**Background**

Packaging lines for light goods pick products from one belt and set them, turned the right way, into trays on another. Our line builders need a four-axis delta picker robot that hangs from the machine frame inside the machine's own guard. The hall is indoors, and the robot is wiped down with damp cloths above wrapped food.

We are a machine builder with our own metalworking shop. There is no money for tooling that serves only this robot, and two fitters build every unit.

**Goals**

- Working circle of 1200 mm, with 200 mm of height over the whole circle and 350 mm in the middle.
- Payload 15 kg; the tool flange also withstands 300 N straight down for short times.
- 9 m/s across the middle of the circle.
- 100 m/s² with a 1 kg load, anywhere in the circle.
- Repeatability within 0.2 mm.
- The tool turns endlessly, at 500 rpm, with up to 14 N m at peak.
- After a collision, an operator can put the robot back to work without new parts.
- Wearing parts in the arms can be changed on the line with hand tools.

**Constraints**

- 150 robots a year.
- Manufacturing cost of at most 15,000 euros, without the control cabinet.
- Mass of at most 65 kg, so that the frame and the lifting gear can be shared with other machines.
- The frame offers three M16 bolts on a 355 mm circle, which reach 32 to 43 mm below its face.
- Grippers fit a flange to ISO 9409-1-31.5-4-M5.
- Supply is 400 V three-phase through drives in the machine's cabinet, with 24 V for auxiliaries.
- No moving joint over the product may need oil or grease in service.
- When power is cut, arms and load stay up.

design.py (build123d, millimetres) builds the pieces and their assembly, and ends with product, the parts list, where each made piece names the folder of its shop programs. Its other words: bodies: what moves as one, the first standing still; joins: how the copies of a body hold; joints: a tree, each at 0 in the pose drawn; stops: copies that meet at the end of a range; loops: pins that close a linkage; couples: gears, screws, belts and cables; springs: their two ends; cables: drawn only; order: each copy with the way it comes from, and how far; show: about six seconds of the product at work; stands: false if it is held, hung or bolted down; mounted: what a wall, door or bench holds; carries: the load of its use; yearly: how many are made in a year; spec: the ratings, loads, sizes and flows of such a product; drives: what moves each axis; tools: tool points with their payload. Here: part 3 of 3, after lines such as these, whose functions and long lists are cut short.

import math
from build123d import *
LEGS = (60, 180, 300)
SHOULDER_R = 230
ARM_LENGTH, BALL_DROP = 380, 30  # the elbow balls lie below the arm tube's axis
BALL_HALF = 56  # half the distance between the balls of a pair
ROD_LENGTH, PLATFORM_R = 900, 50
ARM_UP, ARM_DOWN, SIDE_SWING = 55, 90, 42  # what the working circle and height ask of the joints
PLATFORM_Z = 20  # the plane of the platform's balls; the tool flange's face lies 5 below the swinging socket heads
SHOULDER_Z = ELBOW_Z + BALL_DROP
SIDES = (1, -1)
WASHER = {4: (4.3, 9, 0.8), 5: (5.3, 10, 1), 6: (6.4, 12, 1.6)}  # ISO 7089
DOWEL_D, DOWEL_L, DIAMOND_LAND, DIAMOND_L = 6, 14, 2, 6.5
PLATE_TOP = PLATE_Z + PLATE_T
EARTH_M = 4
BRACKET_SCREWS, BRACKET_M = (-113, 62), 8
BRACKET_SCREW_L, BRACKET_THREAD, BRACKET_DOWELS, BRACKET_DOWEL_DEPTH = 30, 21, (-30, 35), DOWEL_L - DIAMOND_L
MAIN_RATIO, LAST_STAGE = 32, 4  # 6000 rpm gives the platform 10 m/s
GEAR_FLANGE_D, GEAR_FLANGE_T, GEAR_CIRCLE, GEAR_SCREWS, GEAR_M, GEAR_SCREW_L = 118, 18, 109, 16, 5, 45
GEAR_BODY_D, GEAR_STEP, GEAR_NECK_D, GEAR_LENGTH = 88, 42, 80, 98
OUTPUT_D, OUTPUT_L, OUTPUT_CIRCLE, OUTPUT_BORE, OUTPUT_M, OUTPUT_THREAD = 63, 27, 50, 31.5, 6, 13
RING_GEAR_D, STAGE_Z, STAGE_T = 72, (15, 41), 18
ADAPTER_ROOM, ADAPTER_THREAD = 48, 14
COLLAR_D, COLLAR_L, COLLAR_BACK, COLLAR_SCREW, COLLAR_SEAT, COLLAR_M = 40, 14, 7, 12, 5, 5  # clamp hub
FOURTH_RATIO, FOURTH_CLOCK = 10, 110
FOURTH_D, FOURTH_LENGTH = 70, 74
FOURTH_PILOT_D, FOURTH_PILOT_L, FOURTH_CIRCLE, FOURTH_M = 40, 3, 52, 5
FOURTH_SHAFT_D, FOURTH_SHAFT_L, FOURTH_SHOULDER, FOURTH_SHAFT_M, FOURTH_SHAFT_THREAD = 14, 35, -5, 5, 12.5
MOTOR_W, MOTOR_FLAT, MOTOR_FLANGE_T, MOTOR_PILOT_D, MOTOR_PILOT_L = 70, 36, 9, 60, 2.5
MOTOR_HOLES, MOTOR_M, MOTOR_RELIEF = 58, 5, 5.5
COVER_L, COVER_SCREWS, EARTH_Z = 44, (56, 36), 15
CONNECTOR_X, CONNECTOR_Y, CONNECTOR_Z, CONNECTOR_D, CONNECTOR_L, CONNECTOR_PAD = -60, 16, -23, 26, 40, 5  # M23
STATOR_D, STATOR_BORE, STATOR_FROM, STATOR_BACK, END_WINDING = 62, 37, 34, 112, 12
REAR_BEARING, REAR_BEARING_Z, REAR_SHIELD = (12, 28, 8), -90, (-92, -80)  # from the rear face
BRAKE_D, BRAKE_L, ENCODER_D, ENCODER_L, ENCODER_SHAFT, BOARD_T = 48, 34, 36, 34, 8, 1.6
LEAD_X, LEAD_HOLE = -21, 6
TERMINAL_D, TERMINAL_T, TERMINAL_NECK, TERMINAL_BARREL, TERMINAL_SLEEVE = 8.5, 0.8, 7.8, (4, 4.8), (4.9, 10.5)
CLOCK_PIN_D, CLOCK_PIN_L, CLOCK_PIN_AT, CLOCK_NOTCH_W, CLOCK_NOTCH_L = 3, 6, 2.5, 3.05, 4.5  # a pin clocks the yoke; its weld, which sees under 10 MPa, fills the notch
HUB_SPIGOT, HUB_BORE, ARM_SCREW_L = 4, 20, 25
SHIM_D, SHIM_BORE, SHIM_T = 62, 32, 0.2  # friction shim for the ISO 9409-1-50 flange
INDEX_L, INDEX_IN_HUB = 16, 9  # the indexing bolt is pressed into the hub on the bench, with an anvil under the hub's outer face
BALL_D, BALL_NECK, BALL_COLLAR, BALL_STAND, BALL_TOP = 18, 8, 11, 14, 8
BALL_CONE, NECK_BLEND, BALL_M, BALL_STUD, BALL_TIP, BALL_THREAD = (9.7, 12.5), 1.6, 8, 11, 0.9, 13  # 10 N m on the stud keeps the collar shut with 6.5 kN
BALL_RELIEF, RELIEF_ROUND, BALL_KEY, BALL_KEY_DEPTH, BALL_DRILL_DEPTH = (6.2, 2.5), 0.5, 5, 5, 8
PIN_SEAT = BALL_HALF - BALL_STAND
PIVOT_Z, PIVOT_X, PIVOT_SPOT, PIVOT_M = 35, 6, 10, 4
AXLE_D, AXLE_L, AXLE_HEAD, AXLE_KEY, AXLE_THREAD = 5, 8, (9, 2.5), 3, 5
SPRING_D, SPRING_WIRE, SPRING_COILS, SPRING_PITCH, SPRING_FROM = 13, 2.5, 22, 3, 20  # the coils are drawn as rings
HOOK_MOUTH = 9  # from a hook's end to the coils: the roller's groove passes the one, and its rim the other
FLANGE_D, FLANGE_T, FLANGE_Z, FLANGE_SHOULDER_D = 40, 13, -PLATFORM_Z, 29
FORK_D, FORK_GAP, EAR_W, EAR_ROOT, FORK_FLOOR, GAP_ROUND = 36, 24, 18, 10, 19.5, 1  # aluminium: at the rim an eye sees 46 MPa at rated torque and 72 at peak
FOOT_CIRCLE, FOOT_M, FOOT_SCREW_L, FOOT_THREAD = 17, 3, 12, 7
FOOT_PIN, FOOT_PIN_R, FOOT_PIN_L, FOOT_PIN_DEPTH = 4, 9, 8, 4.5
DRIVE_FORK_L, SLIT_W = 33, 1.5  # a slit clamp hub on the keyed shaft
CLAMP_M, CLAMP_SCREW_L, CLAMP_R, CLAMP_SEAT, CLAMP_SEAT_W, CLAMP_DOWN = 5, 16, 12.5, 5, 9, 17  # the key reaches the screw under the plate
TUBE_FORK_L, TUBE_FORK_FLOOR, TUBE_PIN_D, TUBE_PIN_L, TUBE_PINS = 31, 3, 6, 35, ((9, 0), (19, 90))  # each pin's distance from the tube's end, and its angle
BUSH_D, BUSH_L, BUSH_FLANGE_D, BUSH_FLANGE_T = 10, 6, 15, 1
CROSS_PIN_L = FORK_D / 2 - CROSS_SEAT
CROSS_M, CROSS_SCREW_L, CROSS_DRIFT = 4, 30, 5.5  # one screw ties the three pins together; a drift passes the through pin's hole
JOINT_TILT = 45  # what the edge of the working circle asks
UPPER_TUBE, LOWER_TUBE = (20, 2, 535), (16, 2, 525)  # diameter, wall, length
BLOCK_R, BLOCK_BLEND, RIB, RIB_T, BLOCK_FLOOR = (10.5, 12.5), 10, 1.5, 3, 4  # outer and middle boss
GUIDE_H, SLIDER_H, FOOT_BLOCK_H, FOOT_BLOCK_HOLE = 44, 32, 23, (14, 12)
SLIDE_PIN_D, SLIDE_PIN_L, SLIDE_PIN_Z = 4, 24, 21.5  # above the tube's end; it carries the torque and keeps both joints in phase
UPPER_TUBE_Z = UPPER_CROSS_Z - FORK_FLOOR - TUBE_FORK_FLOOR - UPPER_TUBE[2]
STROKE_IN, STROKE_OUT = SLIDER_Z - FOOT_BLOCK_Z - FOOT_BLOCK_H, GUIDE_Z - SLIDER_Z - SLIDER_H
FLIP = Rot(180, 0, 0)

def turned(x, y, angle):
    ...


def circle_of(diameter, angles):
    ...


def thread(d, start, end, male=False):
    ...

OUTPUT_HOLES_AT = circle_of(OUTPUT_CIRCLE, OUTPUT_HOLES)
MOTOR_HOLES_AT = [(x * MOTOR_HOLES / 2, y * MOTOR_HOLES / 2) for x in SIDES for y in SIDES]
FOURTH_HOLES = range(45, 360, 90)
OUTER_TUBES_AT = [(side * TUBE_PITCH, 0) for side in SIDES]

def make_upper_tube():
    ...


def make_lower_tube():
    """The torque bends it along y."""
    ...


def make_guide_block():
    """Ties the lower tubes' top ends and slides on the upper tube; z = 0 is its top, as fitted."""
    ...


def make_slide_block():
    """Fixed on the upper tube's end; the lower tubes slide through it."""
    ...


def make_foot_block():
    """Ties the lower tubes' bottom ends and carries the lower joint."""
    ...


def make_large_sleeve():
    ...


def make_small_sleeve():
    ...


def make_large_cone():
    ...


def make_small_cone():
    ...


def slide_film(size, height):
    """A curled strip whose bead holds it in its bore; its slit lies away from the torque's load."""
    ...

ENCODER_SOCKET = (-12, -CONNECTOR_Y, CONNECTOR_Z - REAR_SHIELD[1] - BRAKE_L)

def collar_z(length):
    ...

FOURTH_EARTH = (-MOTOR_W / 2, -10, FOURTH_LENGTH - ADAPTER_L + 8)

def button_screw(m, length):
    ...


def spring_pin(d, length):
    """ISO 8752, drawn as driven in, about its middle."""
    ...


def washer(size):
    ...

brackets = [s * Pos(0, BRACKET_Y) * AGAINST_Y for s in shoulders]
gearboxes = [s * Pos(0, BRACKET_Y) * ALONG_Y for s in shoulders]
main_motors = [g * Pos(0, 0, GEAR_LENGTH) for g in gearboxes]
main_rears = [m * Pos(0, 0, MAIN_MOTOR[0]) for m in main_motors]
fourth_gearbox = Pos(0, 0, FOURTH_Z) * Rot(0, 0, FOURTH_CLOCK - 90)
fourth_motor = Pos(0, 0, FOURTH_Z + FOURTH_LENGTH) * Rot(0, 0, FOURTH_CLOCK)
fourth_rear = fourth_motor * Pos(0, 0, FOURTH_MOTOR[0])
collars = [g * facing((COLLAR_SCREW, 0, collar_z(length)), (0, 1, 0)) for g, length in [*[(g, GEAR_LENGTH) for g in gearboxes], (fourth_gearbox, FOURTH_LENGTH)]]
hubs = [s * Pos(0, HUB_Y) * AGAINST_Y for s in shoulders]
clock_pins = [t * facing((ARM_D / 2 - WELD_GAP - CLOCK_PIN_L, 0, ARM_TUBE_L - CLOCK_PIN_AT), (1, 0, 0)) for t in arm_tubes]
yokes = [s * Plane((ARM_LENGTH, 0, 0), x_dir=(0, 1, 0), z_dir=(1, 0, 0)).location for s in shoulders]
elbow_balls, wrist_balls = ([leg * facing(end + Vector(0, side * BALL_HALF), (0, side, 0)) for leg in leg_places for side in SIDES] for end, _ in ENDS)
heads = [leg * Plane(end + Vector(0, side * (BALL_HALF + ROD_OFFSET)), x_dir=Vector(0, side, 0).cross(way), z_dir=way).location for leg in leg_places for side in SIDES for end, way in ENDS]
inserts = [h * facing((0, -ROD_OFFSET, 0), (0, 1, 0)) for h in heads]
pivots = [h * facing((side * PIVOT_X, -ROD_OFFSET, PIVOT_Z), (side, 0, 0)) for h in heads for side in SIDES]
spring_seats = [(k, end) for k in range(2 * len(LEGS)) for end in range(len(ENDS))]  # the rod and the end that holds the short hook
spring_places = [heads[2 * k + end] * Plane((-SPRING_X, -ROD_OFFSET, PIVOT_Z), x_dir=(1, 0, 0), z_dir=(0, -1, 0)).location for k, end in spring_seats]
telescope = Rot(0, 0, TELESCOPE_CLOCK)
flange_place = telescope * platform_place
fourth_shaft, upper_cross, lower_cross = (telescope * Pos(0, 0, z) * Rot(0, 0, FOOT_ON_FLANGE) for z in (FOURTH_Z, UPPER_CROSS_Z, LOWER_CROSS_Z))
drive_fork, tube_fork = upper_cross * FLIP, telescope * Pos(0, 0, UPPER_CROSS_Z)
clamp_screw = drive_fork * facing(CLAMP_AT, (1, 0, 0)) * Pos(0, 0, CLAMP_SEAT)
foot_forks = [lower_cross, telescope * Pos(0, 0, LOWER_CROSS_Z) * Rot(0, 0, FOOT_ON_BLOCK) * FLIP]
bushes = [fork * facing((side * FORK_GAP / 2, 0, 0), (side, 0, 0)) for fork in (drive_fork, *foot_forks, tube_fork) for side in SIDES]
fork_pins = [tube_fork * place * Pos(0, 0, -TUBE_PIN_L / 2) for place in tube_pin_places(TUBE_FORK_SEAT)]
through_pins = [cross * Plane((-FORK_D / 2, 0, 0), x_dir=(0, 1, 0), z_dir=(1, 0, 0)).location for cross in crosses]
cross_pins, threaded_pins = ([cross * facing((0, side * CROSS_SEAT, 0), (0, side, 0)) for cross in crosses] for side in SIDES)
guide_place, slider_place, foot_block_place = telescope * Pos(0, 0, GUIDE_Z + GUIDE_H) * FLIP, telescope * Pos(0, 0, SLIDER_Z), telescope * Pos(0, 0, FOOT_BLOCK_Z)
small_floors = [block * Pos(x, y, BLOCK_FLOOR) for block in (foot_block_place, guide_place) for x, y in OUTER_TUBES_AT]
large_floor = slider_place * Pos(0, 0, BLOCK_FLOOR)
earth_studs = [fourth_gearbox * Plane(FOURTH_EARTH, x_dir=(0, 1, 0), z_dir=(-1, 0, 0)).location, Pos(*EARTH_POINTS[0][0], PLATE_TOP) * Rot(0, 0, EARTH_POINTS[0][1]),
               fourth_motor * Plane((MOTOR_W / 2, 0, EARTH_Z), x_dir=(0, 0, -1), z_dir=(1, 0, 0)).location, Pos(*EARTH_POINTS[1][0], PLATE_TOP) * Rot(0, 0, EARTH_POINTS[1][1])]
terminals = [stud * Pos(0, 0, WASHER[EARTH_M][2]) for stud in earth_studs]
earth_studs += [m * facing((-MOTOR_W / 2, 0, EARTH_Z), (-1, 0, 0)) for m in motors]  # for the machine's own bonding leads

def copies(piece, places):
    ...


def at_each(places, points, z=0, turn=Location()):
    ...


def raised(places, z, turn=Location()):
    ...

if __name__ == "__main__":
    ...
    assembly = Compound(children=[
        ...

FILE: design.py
        *copies(button_screw(CROSS_M, CROSS_SCREW_L), raised(cross_pins, CROSS_PIN_L)),  # Tie screw
        telescope * Pos(0, 0, UPPER_TUBE_Z) * make_upper_tube(),  # Upper tube-1
        *copies(make_lower_tube(), small_floors[:2]),  # Lower tube
        guide_place * make_guide_block(),  # Guide block-1
        slider_place * make_slide_block(),  # Slide block-1
        foot_block_place * make_foot_block(),  # Foot block-1
        guide_place * slide_film(UPPER_TUBE, GUIDE_H),  # Large slide film-1
        *copies(slide_film(LOWER_TUBE, SLIDER_H), at_each([slider_place], OUTER_TUBES_AT)),  # Small slide film
        large_floor * Pos(0, 0, SLIDE_PIN_Z) * Rot(0, 0, 90) * Rot(0, 90, 0) * spring_pin(SLIDE_PIN_D, SLIDE_PIN_L),  # Slide spring pin-1
        large_floor * make_large_sleeve(),  # Large sleeve-1
        large_floor * make_large_cone(),  # Large cone-1
        slider_place * FLIP * washer(WASHER[6]),  # Large cone washer-1
        slider_place * FLIP * Pos(0, 0, WASHER[6][2]) * button_screw(6, 20),  # Large cone screw-1
        *copies(make_small_sleeve(), small_floors),  # Small sleeve
        *copies(make_small_cone(), small_floors),  # Small cone
        *copies(washer(WASHER[5]), raised(small_floors, -BLOCK_FLOOR, FLIP)),  # Small cone washer
        *copies(button_screw(5, 20), raised(small_floors, -BLOCK_FLOOR - WASHER[5][2], FLIP)),  # Small cone screw
    ])


# ================================================================ The product
def spot(place, x=0, y=0, z=0):
    return [round(v, 4) for v in (place * Pos(x, y, z)).position]


def way(place, x=0, y=0, z=1):
    return [round(b - a, 6) for a, b in zip(place.position, (place * Pos(x, y, z)).position)]


def named(piece, count, group=0):
    """The copies of a piece that belong to one of several like groups."""
    return [f"{piece}-{group * count + k + 1}" for k in range(count)]


def made(name, material, finish, **more):
    return {name: {"folder": name.lower().replace(" ", "_"), "material": material, "finish": finish, **more}}


def unit(prefix, sold_as, parts):
    return {f"{prefix} {part}": {"bought": sold_as, "material": material, "finish": finish, "grams": grams, **({"threads": threads[0]} if threads else {})} for part, material, finish, grams, *threads in parts}


def adapter_threads(length):
    return [thread(MOTOR_M, (x, y, length), (x, y, length - ADAPTER_THREAD)) for x, y in MOTOR_HOLES_AT]


def collar_thread(length):
    return [thread(COLLAR_M, (COLLAR_SCREW, -SLIT_W / 2, collar_z(length)), (COLLAR_SCREW, -15, collar_z(length)))]


def motor_parts(housing, stator, rotor, earth_sides):
    earth = [thread(EARTH_M, (side * MOTOR_W / 2, 0, EARTH_Z), (side * (MOTOR_W / 2 - 10), 0, EARTH_Z)) for side in earth_sides]
    return [("housing", "aluminium", "black paint", housing, earth), ("stator", "steel and copper", "copper", stator), ("rotor", "steel", "steel", rotor), ("front bearing", "bearing steel", "steel", 45),
            ("rear bearing", "bearing steel", "steel", 25), ("brake", "steel", "zinc steel", 330), ("encoder", "aluminium", "aluminium", 62), ("encoder board", "FR4", "green plastic", 8),
            ("cover", "aluminium", "black paint", 230), ("connector", "zinc", "dark grey paint", 60)]


STEEL, ALUMINIUM, ACETAL = "stainless steel 304", "aluminium 6061-T6", "acetal (POM)"
POLISHED, BLASTED, GREY, DARK, GREEN = "polished stainless steel", "stainless steel", "aluminium", "#55575a anodised aluminium", "#1f7a2a anodised aluminium"
MOTOR_FIXED = ("housing", "stator", "front bearing", "rear bearing", "brake", "encoder", "encoder board", "cover")

STANDARD = {"Bracket dowel": f"ISO2338 {DOWEL_D}x{DOWEL_L}", "Bracket screw": f"ISO10642 M{BRACKET_M}x{BRACKET_SCREW_L}", "Gusset top screw": "ISO10642 M6x25", "Gusset side screw": "ISO4762 M6x30",
            "Gearbox screw": f"ISO4762 M{GEAR_M}x{GEAR_SCREW_L}", "Fourth gearbox screw": "ISO4762 M5x20", "Motor screw": "ISO4762 M5x20", "Clamp hub screw": "ISO4762 M5x16", "Earth washer": "ISO7089 M4",
            "Earth screw": "ISO7380 M4x10", "Clocking pin": f"ISO2338 {CLOCK_PIN_D}x{CLOCK_PIN_L}", "Retainer screw": "ISO7380 M3x8", "Fork screw": f"ISO4762 M{CLAMP_M}x{CLAMP_SCREW_L}",
            "Foot screw": f"ISO10642 M{FOOT_M}x{FOOT_SCREW_L}", "Foot pin": f"ISO2338 {FOOT_PIN}x{FOOT_PIN_L}", "Fork pin": f"ISO2338 {TUBE_PIN_D}x{TUBE_PIN_L}", "Large cone washer": "ISO7089 M6",
            "Large cone screw": "ISO7380 M6x20", "Small cone washer": "ISO7089 M5", "Small cone screw": "ISO7380 M5x20", "Tie screw": f"ISO7380 M{CROSS_M}x{CROSS_SCREW_L}"}

pieces = {
    **made("Base plate", STEEL, BLASTED), **made("Mounting boss", STEEL, BLASTED), **made("Frame nut", STEEL, BLASTED),
    **made("Gearbox bracket", ALUMINIUM, GREY), **made("Gusset", ALUMINIUM, GREY), **made("Thread ring", STEEL, BLASTED),
    **made("Arm hub", STEEL, POLISHED), **made("Arm tube", STEEL, POLISHED),
    **made("Elbow yoke", STEEL, POLISHED, threads=[thread(BALL_M, (side * PIN_SEAT, -BALL_DROP, 0), (side * (PIN_SEAT - BALL_THREAD), -BALL_DROP, 0)) for side in SIDES]),
    **made("Ball pin", "stainless steel 420", POLISHED, threads=[thread(BALL_M, (0, 0, -BALL_STAND - BALL_RELIEF[1]), (0, 0, -BALL_STAND - BALL_STUD), True)]),
    **made("Rod tube", STEEL, POLISHED), **made("Socket head", STEEL, POLISHED), **made("Socket insert", ACETAL, "#1f7a2a plastic"), **made("Spring roller", ACETAL, "light grey plastic"),
    **made("Platform", STEEL, BLASTED, threads=[thread(BALL_M, (*turned(PLATFORM_R, side * PIN_SEAT, leg), 0), (*turned(PLATFORM_R, side * (PIN_SEAT - BALL_THREAD), leg), 0)) for leg in LEGS for side in SIDES]),
    **made("Bearing retainer", STEEL, BLASTED), **made("Tool flange", STEEL, POLISHED),
    **made("Drive fork", ALUMINIUM, GREEN), **made("Tube fork", ALUMINIUM, GREEN), **made("Foot fork", ALUMINIUM, GREEN), **made("Joint cross", STEEL, POLISHED),
    **made("Through pin", "stainless steel 420", POLISHED), **made("Cross pin", "stainless steel 420", POLISHED), **made("Threaded cross pin", "stainless steel 420", POLISHED),
    **made("Upper tube", ALUMINIUM, DARK), **made("Lower tube", ALUMINIUM, DARK), **made("Guide block", ALUMINIUM, DARK), **made("Slide block", ALUMINIUM, DARK), **made("Foot block", ALUMINIUM, DARK),
    **made("Large sleeve", ALUMINIUM, GREY), **made("Small sleeve", ALUMINIUM, GREY), **made("Large cone", STEEL, POLISHED), **made("Small cone", STEEL, POLISHED),
    **unit("Main motor", "servo motor SH3 070-3, 400 V 2.9 A, 3.1 N m, 6000 rpm, with 24 V holding brake, multiturn encoder and temperature sensor", motor_parts(950, 1350, 680, [-1])),
    **unit("Fourth motor", "servo motor SH3 070-2, 400 V 2.1 A, 2.1 N m, 6000 rpm, with 24 V holding brake, multiturn encoder and temperature sensor", motor_parts(800, 900, 480, SIDES)),
    **unit("Main gearbox", "planetary gearbox size 90, two stages, 32:1, flange output ISO 9409-1-50-7-M6", [
        ("housing", "steel", "stainless steel", 2050, adapter_threads(GEAR_LENGTH)),
        ("output", "steel", "steel", 950, [thread(OUTPUT_M, (x, y, -OUTPUT_L), (x, y, OUTPUT_THREAD - OUTPUT_L)) for x, y in OUTPUT_HOLES_AT]),
        ("carrier", "steel", "steel", 380), ("input", "steel", "steel", 160, collar_thread(GEAR_LENGTH)), ("bearing", "bearing steel", "steel", 120), ("seal", "rubber FKM", "black rubber", 20)]),
    **unit("Fourth gearbox", "planetary gearbox size 70, one stage, 10:1, backlash 3 arcmin, shaft 14 with key and M5 centre thread", [
        ("housing", "steel", "#6e747c paint", 860, [thread(FOURTH_M, (x, y, 0), (x, y, 12)) for x, y in circle_of(FOURTH_CIRCLE, FOURTH_HOLES)]),
        ("adapter", "aluminium", "black paint", 220, [*adapter_threads(FOURTH_LENGTH), thread(EARTH_M, FOURTH_EARTH, (FOURTH_EARTH[0] + 8, *FOURTH_EARTH[1:]))]),
        ("output", "steel", "steel", 260, [thread(FOURTH_SHAFT_M, (0, 0, -FOURTH_SHAFT_L), (0, 0, FOURTH_SHAFT_THREAD - FOURTH_SHAFT_L))]),
        ("key", "steel C45", "steel", 5), ("input", "steel", "steel", 160, collar_thread(FOURTH_LENGTH)), ("bearing", "bearing steel", "steel", 35)]),
    **unit("Tool bearing", "double-row angular contact ball bearing 3805-2RS, 25 x 37 x 10", [("outer ring", "bearing steel", "steel", 19), ("inner ring", "bearing steel", "steel", 15)]),
    **{name: {"bought": size, "finish": "stainless steel"} for name, size in STANDARD.items()},
    "Arm screw": {"bought": f"ISO4762 M{OUTPUT_M}x{ARM_SCREW_L}", "material": "titanium grade 5", "finish": "titanium"},  # 7.9 kN each at the least, after the scatter of tightening
    "Friction shim": {"bought": f"diamond-coated friction shim for flange ISO 9409-1-50-7-M6, {SHIM_BORE} x {SHIM_D} x {SHIM_T}, friction 0.4 or more", "material": "steel, nickel-plated", "finish": "steel", "grams": 3},  # the flange holds 520 N m at that preload
    "Indexing bolt": {"bought": f"hardened dowel pin {DOWEL_D} h6 x {INDEX_L}, steel, form of ISO 8734", "material": "hardened steel, 60 HRC", "finish": "ground steel", "grams": 3.55},
    "Ear bush": {"bought": "flanged plain bush 8 x 10 x 6, flange 15, plastic, preloaded and clearance-free", "material": "filled pa6 with solid lubricant", "finish": "dark grey plastic", "grams": 0.38},
    "Lock washer": {"bought": "spring lock washer M5, DIN 7980, square section, 5.1 x 8.8 x 1.6", "material": "stainless steel", "finish": "stainless steel", "grams": 0.42},
    "Earth lock washer": {"bought": "spring lock washer M4, DIN 7980, square section, 4.1 x 7 x 1.2", "material": "stainless steel", "finish": "stainless steel", "grams": 0.19},
    "Sealing washer": {"bought": "bonded seal M5, 5.7 x 9 x 1, stainless with nitrile lip", "material": "stainless steel", "finish": "stainless steel", "grams": 0.25},
    "Bracket diamond pin": {"bought": f"diamond locating pin {DOWEL_D} m6 x {DOWEL_L}, straight", "material": "stainless steel", "finish": "stainless steel", "grams": 2.6},
    "Slide spring pin": {"bought": f"slotted spring pin ISO 8752 {SLIDE_PIN_D} x {SLIDE_PIN_L}, heavy duty, A2", "material": "stainless spring steel 301", "finish": "stainless steel", "grams": 1.4},
    "Roller screw": {"bought": "low-head axle screw, shoulder 5 x 8, M4, A2", "material": "stainless steel", "finish": "stainless steel", "grams": 2.8, "threads": [thread(PIVOT_M, (0, 0, 0), (0, 0, -AXLE_THREAD), True)]},
    "Spring": {"bought": "extension spring 2.5 x 13, 22 coils, long hooks, free length 108, fitted length 119, 13.5 N/mm, 72 N initial tension, 220 N fitted", "material": "stainless spring steel 301", "finish": "stainless steel",
               "grams": 32},  # two keep a cup seated under a load of 796 N along its rod, at full swing and a friction of 0.3
    "Quad ring": {"bought": "quad ring 4153, 88.57 x 2.62, NBR 70", "material": "rubber NBR", "finish": "black rubber", "grams": 2},
    "O-ring": {"bought": "ORING 40x1.5", "material": "rubber NBR"},
    "Key hole plug": {"bought": "hole plug 10, LDPE", "material": "LDPE", "finish": "black plastic", "grams": 0.5},
    "Earth terminal": {"bought": "crimp ring terminal M4, blue, 1.5-2.5 mm2", "material": "copper, tinned", "finish": "tin", "grams": 0.74},
    "Earth terminal sleeve": {"bought": "crimp ring terminal M4, blue, 1.5-2.5 mm2", "material": "pvc", "finish": "blue plastic", "grams": 0.09},
    "Large slide film": {"bought": "clip-in polymer slide film with bead, plain bearing 20 x 22 x 42", "material": "filled acetal with solid lubricant", "finish": "dark grey plastic", "grams": 3.9, "flexible": True},
    "Small slide film": {"bought": "clip-in polymer slide film with bead, plain bearing 16 x 18 x 30", "material": "filled acetal with solid lubricant", "finish": "dark grey plastic", "grams": 2.2, "flexible": True},
}

# ---- Bodies, joints and joins
bodies, joints, loops, couples, joins, drives = {"base": []}, [], [], [], [], []


def hinge(name, on, moves, place, axis, **more):
    joints.append({"name": name, "type": "hinge", "on": on, "moves": moves, "at": spot(place), "axis": way(place, *axis), **more})


for k, n in enumerate((1, 2, 3)):
    bodies[f"upper arm {n}"] = [f"{piece}-{n}" for piece in ("Main gearbox output", "Arm hub", "Arm tube", "Elbow yoke", "Clocking pin", "Indexing bolt", "Friction shim")] + named("Arm screw", 7, k) + named("Ball pin", 2, k)
    bodies[f"rotor {n}"] = [f"Main motor rotor-{n}", f"Main gearbox input-{n}", f"Clamp hub screw-{n}"]
    bodies[f"carrier {n}"] = [f"Main gearbox carrier-{n}"]
    hinge(f"shoulder {n}", "base", f"upper arm {n}", gearboxes[k], (0, 0, 1), range=[-ARM_UP, ARM_DOWN])  # the controller limits the three together, to the working space
    hinge(f"rotor {n}", "base", f"rotor {n}", main_motors[k], (0, 0, 1))
    hinge(f"carrier {n}", "base", f"carrier {n}", gearboxes[k] * Pos(0, 0, STAGE_Z[1]), (0, 0, 1))
    couples += [{"follows": f"carrier {n}", "drive": f"shoulder {n}", "ratio": LAST_STAGE, "between": [f"Main gearbox carrier-{n}", f"Main gearbox output-{n}"], "unit": True},
                {"follows": f"rotor {n}", "drive": f"carrier {n}", "ratio": MAIN_RATIO / LAST_STAGE, "between": [f"Main gearbox input-{n}", f"Main gearbox carrier-{n}"], "unit": True}]
    drives.append({"joint": f"shoulder {n}", "by": [f"Main motor stator-{n}", f"Main motor rotor-{n}"], "rated": 93, "peak": 300, "speed": 1125, "brake": True})  # 15 kg at the rim asks 75; 1 kg at 100 m/s2 asks 290, of which 210 reach the arm
    joins += [[f"Arm hub-{n}", f"Arm tube-{n}", "weld"]]  # keyhole plasma ring weld, purged; ground flush outside, bored out inside, and X-rayed
    joins += [[f"Clocking pin-{n}", f"Elbow yoke-{n}", "press"], [f"Elbow yoke-{n}", f"Arm tube-{n}", "weld"]]  # TIG ring weld right through the wall, ground flush and polished
    joins += [[f"Indexing bolt-{n}", f"Arm hub-{n}", "press"], [f"Main gearbox input-{n}", f"Main motor rotor-{n}", "clamp"], [f"Key hole plug-{n}", f"Main gearbox housing-{n}", "press"]]
    joins += [[f"{pin}-{n}", f"Gearbox bracket-{n}", "press"] for pin in ("Bracket dowel", "Bracket diamond pin")]
    joins += [[f"Mounting boss-{n}", f"Frame nut-{n}", "press"]]

for k in range(6):
    rod = f"rod {k + 1}"
    bodies[rod] = [f"Rod tube-{k + 1}", *named("Socket head", 2, k), *named("Socket insert", 2, k), *named("Spring roller", 4, k), *named("Roller screw", 4, k), *named("Spring", 2, k)]  # a spring swings on two rods, but rides with one
    joints.append({"name": f"elbow {k + 1}", "type": "ball", "on": f"upper arm {k // 2 + 1}", "moves": rod, "at": spot(elbow_balls[k]), "axis": way(elbow_balls[k]), "range": [-SIDE_SWING, SIDE_SWING]})
    if k:
        loops.append({"type": "ball", "between": [rod, "platform"], "at": spot(wrist_balls[k])})
    for head, insert in zip(named("Socket head", 2, k), named("Socket insert", 2, k)):
        joins += [[head, f"Rod tube-{k + 1}", "weld"], [insert, head, "snap"]]  # orbital ring weld, with argon led in at one head's pivot holes and out at the other's
joints.append({"name": "wrist", "type": "ball", "on": "rod 1", "moves": "platform", "at": spot(wrist_balls[0]), "axis": way(wrist_balls[0]), "range": [-SIDE_SWING, SIDE_SWING]})

JOURNALS = ("Through pin", "Cross pin", "Threaded cross pin")
bodies.update({
    "platform": ["Platform-1", "Tool bearing outer ring-1", "Bearing retainer-1", *named("Retainer screw", 3), *named("Ball pin", 6, 1)],
    "rotor 4": ["Fourth motor rotor-1", "Fourth gearbox input-1", "Clamp hub screw-4"],
    "drive shaft": ["Fourth gearbox output-1", "Fourth gearbox key-1", "Drive fork-1", "Fork screw-1", *named("Ear bush", 2)],
    "upper cross": [f"{piece}-1" for piece in ("Joint cross", *JOURNALS, "Tie screw")],
    "upper telescope": ["Tube fork-1", *named("Ear bush", 2, 3), *named("Fork pin", 2), "Slide spring pin-1", "Upper tube-1", "Slide block-1", *named("Small slide film", 2),
                        "Large sleeve-1", "Large cone-1", "Large cone washer-1", "Large cone screw-1"],
    "lower telescope": ["Guide block-1", "Foot block-1", "Large slide film-1", "Foot fork-2", "Foot pin-2", *named("Foot screw", 6, 1), *named("Ear bush", 2, 2), *named("Lower tube", 2),
                        *[copy for piece in ("Small sleeve", "Small cone", "Small cone washer", "Small cone screw") for copy in named(piece, 4)]],
    "lower cross": [f"{piece}-2" for piece in ("Joint cross", *JOURNALS, "Tie screw")],
    "tool": ["Tool flange-1", "Tool bearing inner ring-1", "Foot fork-1", "Foot pin-1", *named("Foot screw", 6), *named("Ear bush", 2, 1)],
})
TILT = [-JOINT_TILT, JOINT_TILT]
hinge("rotation", "base", "drive shaft", fourth_gearbox, (0, 0, 1))
hinge("rotor 4", "base", "rotor 4", fourth_motor, (0, 0, 1))
hinge("upper joint a", "drive shaft", "upper cross", upper_cross, (1, 0, 0), range=TILT)
hinge("upper joint b", "upper cross", "upper telescope", upper_cross, (0, 1, 0), range=TILT)
joints.append({"name": "telescope", "type": "slide", "on": "upper telescope", "moves": "lower telescope", "at": spot(guide_place, z=GUIDE_H / 2), "axis": [0, 0, -1], "range": [-STROKE_IN, STROKE_OUT]})
hinge("lower joint", "lower telescope", "lower cross", lower_cross, (0, 1, 0), range=TILT)
hinge("tool bearing", "platform", "tool", flange_place, (0, 0, 1))
loops += [{"between": ["lower cross", "tool"], "at": spot(lower_cross, side * (FORK_GAP + FORK_D) / 4), "axis": way(lower_cross, 1, 0, 0)} for side in SIDES]  # a pin in each ear
couples.append({"follows": "rotor 4", "drive": "rotation", "ratio": FOURTH_RATIO, "between": ["Fourth gearbox input-1", "Fourth gearbox output-1"], "unit": True})
drives.append({"joint": "rotation", "by": ["Fourth motor stator-1", "Fourth motor rotor-1"], "rated": 9, "peak": 14, "speed": 3600, "brake": True})  # the channel's current limit, which spares the telescope
joins += [["Fourth gearbox input-1", "Fourth motor rotor-1", "clamp"], ["Key hole plug-4", "Fourth gearbox adapter-1", "press"], ["Slide spring pin-1", "Upper tube-1", "press"],
          ["Drive fork-1", "Fourth gearbox output-1", "clamp"], ["Foot pin-1", "Tool flange-1", "press"], ["Foot pin-2", "Foot block-1", "press"], ["Tool bearing inner ring-1", "Tool flange-1", "press"], ["Tool bearing outer ring-1", "Platform-1", "press"],
          *[[pin, "Upper tube-1", "press"] for pin in named("Fork pin", 2)]]
FORKS = ("Drive fork-1", "Foot fork-1", "Foot fork-2", "Tube fork-1")
joins += [[f"{pin}-{n}", f"Joint cross-{n}", "press"] for pin in JOURNALS for n in (1, 2)]
joins += [[bush, fork, "press"] for k, fork in enumerate(FORKS) for bush in named("Ear bush", 2, k)]
joins += [["Large sleeve-1", "Upper tube-1", "press"], *[[f"Small sleeve-{k + 1}", f"Lower tube-{k % 2 + 1}", "press"] for k in range(4)]]  # by its own spring, and then by its cone
# The ball pins and all screws without a lock washer go in with thread locker, which also seals the rods at the roller screws; it is not listed as a join
springs = [{"copy": f"Spring-{i + 1}", "from": [f"rod {k + 1}", spot(place)], "to": [f"rod {(k ^ 1) + 1}", spot(place, z=2 * BALL_HALF)]} for i, ((k, _), place) in enumerate(zip(spring_seats, spring_places))]


# ---- Order of assembly
def put(names, direction, travel=60):
    return {"put": [names] if isinstance(names, str) else names, "from": list(direction), "travel": travel}


def group(name, first, steps):
    return {"group": name, "steps": [{"put": [first]}, *steps]}


def motor_steps(prefix, n, k, place, *washers):
    parts = [f"{prefix} {part}-{n}" for part in (*MOTOR_FIXED, "rotor")] + named(f"{prefix} connector", 2, n - 1)
    return [put(parts, way(place)), *washers, put(named("Motor screw", 4, k), way(place), 30), put(f"Clamp hub screw-{k + 1}", way(collars[k])), put(f"Key hole plug-{k + 1}", way(collars[k]), 20)]


ABOVE, BELOW = (0, 0, 1), (0, 0, -1)
order = [{"put": ["Base plate-1"]}, put(named("Frame nut", 3), BELOW), put(named("Mounting boss", 3), ABOVE)]
for k, n in enumerate((1, 2, 3)):
    motor_side, arm_side = way(gearboxes[k]), way(brackets[k])
    order += [group(f"bracket {n}", f"Gearbox bracket-{n}", [
        put([f"Bracket dowel-{n}", f"Bracket diamond pin-{n}"], ABOVE, 20), put(f"Gusset-{2 * k + 1}", arm_side), put(named("Gusset side screw", 2, 2 * k), motor_side), put(f"Gusset-{2 * k + 2}", motor_side),
        put(named("Gusset side screw", 2, 2 * k + 1), arm_side)]),
        put(f"@bracket {n}", BELOW), put(named("Bracket screw", 2, k) + named("Gusset top screw", 2, k), ABOVE), put(f"Quad ring-{n}", motor_side),
        put([f"Main gearbox {part}-{n}" for part in ("housing", "output", "carrier", "input", "seal")] + named("Main gearbox bearing", 2, k), motor_side, 160),
        put(f"Thread ring-{n}", arm_side, 30), put(named("Lock washer", GEAR_SCREWS, k), motor_side), put(named("Gearbox screw", GEAR_SCREWS, k), motor_side),
        *motor_steps("Main motor", n, k, main_motors[k])]
order += [put("O-ring-1", ABOVE), put([f"Fourth gearbox {part}-1" for part in ("housing", "adapter", "output", "key", "input")] + named("Fourth gearbox bearing", 2), ABOVE),
          put(named("Sealing washer", 4, 1), BELOW), put(named("Fourth gearbox screw", 4), BELOW),
          *motor_steps("Fourth motor", 1, 3, fourth_motor, put(named("Sealing washer", 4), ABOVE, 30))]
for k, stud in enumerate(earth_studs):
    terminal = [[f"Earth terminal-{k + 1}", f"Earth terminal sleeve-{k + 1}"]] * (k < len(terminals))
    order += [put(names, way(stud), 20) for names in (f"Earth washer-{k + 1}", *terminal, f"Earth lock washer-{k + 1}", f"Earth screw-{k + 1}")]
for k, n in enumerate((1, 2, 3)):
    order += [group(f"yoke {n}", f"Elbow yoke-{n}", [put(f"Clocking pin-{n}", way(clock_pins[k]), 20)]),
              group(f"upper arm {n}", f"Arm tube-{n}", [put(f"Arm hub-{n}", way(yokes[k], z=-1)), put(f"@yoke {n}", way(yokes[k])), put(f"Indexing bolt-{n}", way(hubs[k], z=-1), 20),
                                                        *[put(f"Ball pin-{i + 1}", way(elbow_balls[i]), 30) for i in (2 * k, 2 * k + 1)], put(f"Friction shim-{n}", way(hubs[k], z=-1), 20)]),
              put(f"@upper arm {n}", way(hubs[k]), 20), put(named("Arm screw", 7, k), way(hubs[k]), 30)]


def bush_steps(k):
    """Each of a fork's bushes goes down into the gap and then outward into its ear."""
    fork = (drive_fork, *foot_forks, tube_fork)[k]
    return [{"put": [f"Ear bush-{i + 1}"], "path": [way(bushes[i], z=-BUSH_L), way(fork, z=2 * EAR_W)]} for i in (2 * k, 2 * k + 1)]


def foot_steps(k):
    up = way(foot_forks[k])
    return [put(f"Foot pin-{k + 1}", up), put(f"Foot fork-{k + 1}", up), put(named("Foot screw", 6, k), up), *bush_steps(k + 1)]


def cross_steps(k, direction):
    return [put(f"Joint cross-{k + 1}", direction), put(f"Through pin-{k + 1}", way(through_pins[k]), 40)]


def cone_steps(size, n, floor):
    """Sleeve and cone are hung finger-tight on their screw in the open socket; the screw is tightened once the tube is over them."""
    return [put(f"{size} sleeve-{n}", way(floor)), put(f"{size} cone-{n}", way(floor)), put(f"{size} cone washer-{n}", way(floor, z=-1), 20), put(f"{size} cone screw-{n}", way(floor, z=-1), 30)]


def small_cone_steps(numbers):
    return [step for k in numbers for step in cone_steps("Small", k + 1, small_floors[k])]


def pin_steps(k):
    return [put(f"Threaded cross pin-{k + 1}", way(threaded_pins[k]), 20), put(f"Cross pin-{k + 1}", way(cross_pins[k]), 20), put(f"Tie screw-{k + 1}", way(cross_pins[k]), 35)]


order += [
    group("platform", "Platform-1", [
        put(["Tool bearing outer ring-1", "Tool bearing inner ring-1"], ABOVE), put("Bearing retainer-1", ABOVE), put(named("Retainer screw", 3), ABOVE), put("Tool flange-1", BELOW),
        *foot_steps(0), *cross_steps(1, ABOVE), *[put(f"Ball pin-{k + 7}", way(wrist_balls[k]), 12) for k in range(6)]]),
    group("drive fork", "Drive fork-1", [*bush_steps(0), *cross_steps(0, BELOW)]),
    group("tube fork", "Tube fork-1", bush_steps(3)),
    group("guide", "Guide block-1", [{"put": ["Large slide film-1"], "in_place": "opened"}, *small_cone_steps((2, 3))]),
    group("slider", "Slide block-1", [{"put": named("Small slide film", 2), "in_place": "opened"}, *cone_steps("Large", 1, large_floor)]),
    group("foot", "Foot block-1", [*small_cone_steps((0, 1)), *foot_steps(1)]),
    group("telescope", "Upper tube-1", [
        put("@slider", BELOW), put("Slide spring pin-1", way(large_floor, 0, 1, 0), 40), put("@guide", ABOVE, 260), *[put(tube_name, BELOW, 420) for tube_name in named("Lower tube", 2)], put("@foot", BELOW),
        put("@tube fork", ABOVE), *[put(f"Fork pin-{k + 1}", way(place)) for k, place in enumerate(fork_pins)], put("@drive fork", ABOVE), *pin_steps(0), put("@platform", BELOW), *pin_steps(1)]),
    put("@telescope", BELOW), put("Fork screw-1", way(clamp_screw), 30)]


def hook_step(i, short):
    """The roller goes in at the hook's mouth, and down between its legs into the eye."""
    mouth = SPRING_FROM - HOOK_MOUTH / 2 if short else SPRING_FROM + SPRING_COILS * SPRING_PITCH + HOOK_MOUTH / 2 - 2 * BALL_HALF
    return {"put": [f"Spring-{i + 1}"], "path": [way(spring_places[i], z=-mouth), way(spring_places[i], y=2 * SPRING_D)]}


def rod_group(k, *springs):
    return group(f"rod {k + 1}", f"Rod tube-{k + 1}", [
        *[put(f"Socket head-{i + 1}", way(heads[i], z=-1), 20) for i in (2 * k, 2 * k + 1)], *[put(f"Socket insert-{i + 1}", way(inserts[i], z=-1), 20) for i in (2 * k, 2 * k + 1)],
        *[put(f"{piece}-{i + 1}", way(pivots[i]), 20) for i in range(4 * k, 4 * k + 4) for piece in ("Spring roller", "Roller screw")], *springs])


# A pair's four springs are hooked on both rods at the bench, while they are slack. With the first rod on its balls, the second is drawn out, one end at a time, just far enough to pass its own.
for k in range(0, 6, 2):  # the second rod is listed apart from the springs that it hangs in
    order += [rod_group(k, *[hook_step(i, spring_seats[i][0] == k) for i in range(2 * k, 2 * k + 4)]), rod_group(k + 1), *[put(f"@rod {i + 1}", way(elbow_balls[i]), 11) for i in (k, k + 1)]]


def shoulder_angle(leg, x, y, z):
    """The angle below level at which one arm holds the platform at x, y and z above its place as drawn."""
    r, side = turned(x, y, -leg)
    out, down, crank = r + PLATFORM_R - SHOULDER_R, SHOULDER_Z - PLATFORM_Z - z, math.hypot(ARM_LENGTH, BALL_DROP)
    span = math.hypot(out, down)
    return round(math.degrees(math.atan2(down, out) - math.acos((crank**2 + span**2 + side**2 - ROD_LENGTH**2) / (2 * crank * span)) - math.atan2(BALL_DROP, ARM_LENGTH)), 1)


def move(x, y, z, turn, seconds):
    return {"move": {**{f"shoulder {k + 1}": shoulder_angle(leg, x, y, z) for k, leg in enumerate(LEGS)}, "rotation": turn}, "seconds": seconds}


PICK, PLACE, LIFT = (-450, 0), (450, 0), 100
show = [move(0, 0, LIFT, 0, 0.4), move(*PICK, LIFT, 0, 0.8), move(*PICK, 5, 0, 0.4), move(*PICK, LIFT, 0, 0.4), move(0, 0, LIFT, 90, 0.6), move(*PLACE, LIFT, 180, 0.6), move(*PLACE, 5, 180, 0.4),
        move(*PLACE, LIFT, 180, 0.4), move(0, -400, LIFT, 270, 0.8), move(0, 0, LIFT, 360, 0.8), move(0, 0, 0, 360, 0.4)]


# ---- Electrics. The cabinet and its cables are left out; the motors' M23 sockets are the robot's connectors.
# 560 V DC link, from the cabinet's fused 400 V three-phase supply: one current-limited drive channel to each motor, through the power socket (30 A) and the 1.5 mm2 motor lead to the winding.
#     A shoulder's channel is limited to 2.9 A (9.3 A peak), which is 93 (300) N m; the rotation's to 0.9 A (1.4 A peak), which is 9 (14) N m.
# 24 V, 0.3 A for each brake, from its drive channel's brake output, through the power socket and the brake lead.
# 10 V, 0.1 A for each encoder, from its drive channel's feedback input, through the signal socket and the encoder lead; the winding's temperature sensor has a lead on the same socket.
# The stop button and guard switches act in the cabinet on two channels: the drives brake within these limits (safe stop 1), then all four are cut (safe torque off) and the brakes close.
#     Only a fault closes a brake at speed; its 30 N m at the tool puts 155 MPa on the forks' eyes at the rim, and they yield at 240.
# Earth: each power socket earths its motor, which has an earth screw too; two 2.5 mm2 leads bond the fourth motor and its gearbox to the plate, and the frame bolts bond the plate to the machine.
# The robot has no guard of its own: it works inside the machine's interlocked guard.
def lead(place, d, finish, *points):
    return {"d": d, "finish": finish, "through": [["base", spot(place, *at), way(place, *heading)] for at, heading in points]}


def motor_leads(rear):
    socket, winding, inward, forward = -MOTOR_W / 2 - CONNECTOR_PAD, END_WINDING - STATOR_BACK, (1, 0, 0), (0, 0, -1)
    to_winding = lambda y, z: [((socket, y, z), inward), ((LEAD_X - 11, y, z), inward), ((LEAD_X, y, z - 11), forward), ((LEAD_X, y, winding), forward)]
    brake_y, brake_z = CONNECTOR_Y - 4, CONNECTOR_Z + 3
    return [lead(rear, 3.2, "orange rubber", *to_winding(CONNECTOR_Y, CONNECTOR_Z - 3)), lead(rear, 1.6, "white rubber", *to_winding(-CONNECTOR_Y, CONNECTOR_Z - 4)),
            lead(rear, 1.6, "red rubber", ((socket, brake_y, brake_z), inward), ((-25, brake_y, brake_z), inward), ((-17.5, brake_y, brake_z - 7.5), forward), ((-17.5, brake_y, REAR_SHIELD[1] + BRAKE_L), forward)),
            lead(rear, 3, "green rubber", ((socket, -CONNECTOR_Y, CONNECTOR_Z), inward), ((ENCODER_SOCKET[0], -CONNECTOR_Y, CONNECTOR_Z), inward))]


def earth_lead(first, second, *between):
    barrel, sleeve_end = (TERMINAL_NECK - TERMINAL_T + TERMINAL_BARREL[1], 0, TERMINAL_BARREL[0] / 2), (TERMINAL_NECK + TERMINAL_SLEEVE[1] + 2, 0, TERMINAL_BARREL[0] / 2)
    return {"d": 3.8, "finish": "#b8d040 plastic", "through": [*[["base", spot(first, *at), way(first, 1, 0, 0)] for at in (barrel, sleeve_end)], *[["base", list(at), list(heading)] for at, heading in between],
                                                               *[["base", spot(second, *at), way(second, -1, 0, 0)] for at in (sleeve_end, barrel)]]}


cables = [*[cable for rear in (*main_rears, fourth_rear) for cable in motor_leads(rear)], earth_lead(*terminals[:2]), earth_lead(*terminals[2:], ((-8, 50, PLATE_TOP + 22), (0.3, 0.3, -0.9)))]

product = {
    "name": "Four-axis delta picker robot, 1200 mm",
    "yearly": 150,
    "pieces": pieces,
    "bodies": bodies,
    "joins": joins,
    "joints": joints,
    "loops": loops,
    "couples": couples,
    "stops": [{"joint": "telescope", "at": -STROKE_IN, "between": ["Slide block-1", "Foot block-1"]}, {"joint": "telescope", "at": STROKE_OUT, "between": ["Slide block-1", "Guide block-1"]}],
    "springs": springs,
    "drives": drives,
    "tools": [{"on": "Tool flange-1", "at": spot(flange_place, z=FLANGE_Z), "payload_kg": 15}],
    "carries": [{"on": ["Tool flange-1"], "newtons": 150}],
    "cables": cables,
    "order": order,
    "show": show,
    "stands": False,
    "mounted": named("Mounting boss", 3),
    "spec": {"grams": 56200, "volts": 400, "mates": [["Tool flange-1", "PCD 31.5"]],
             "loads": [{"on": "Tool flange-1", "newtons": 300, "way": [0, 0, -1]}, *[{"joint": drive["joint"], "newton_metres": drive["peak"]} for drive in (drives[0], drives[-1])]]},
}
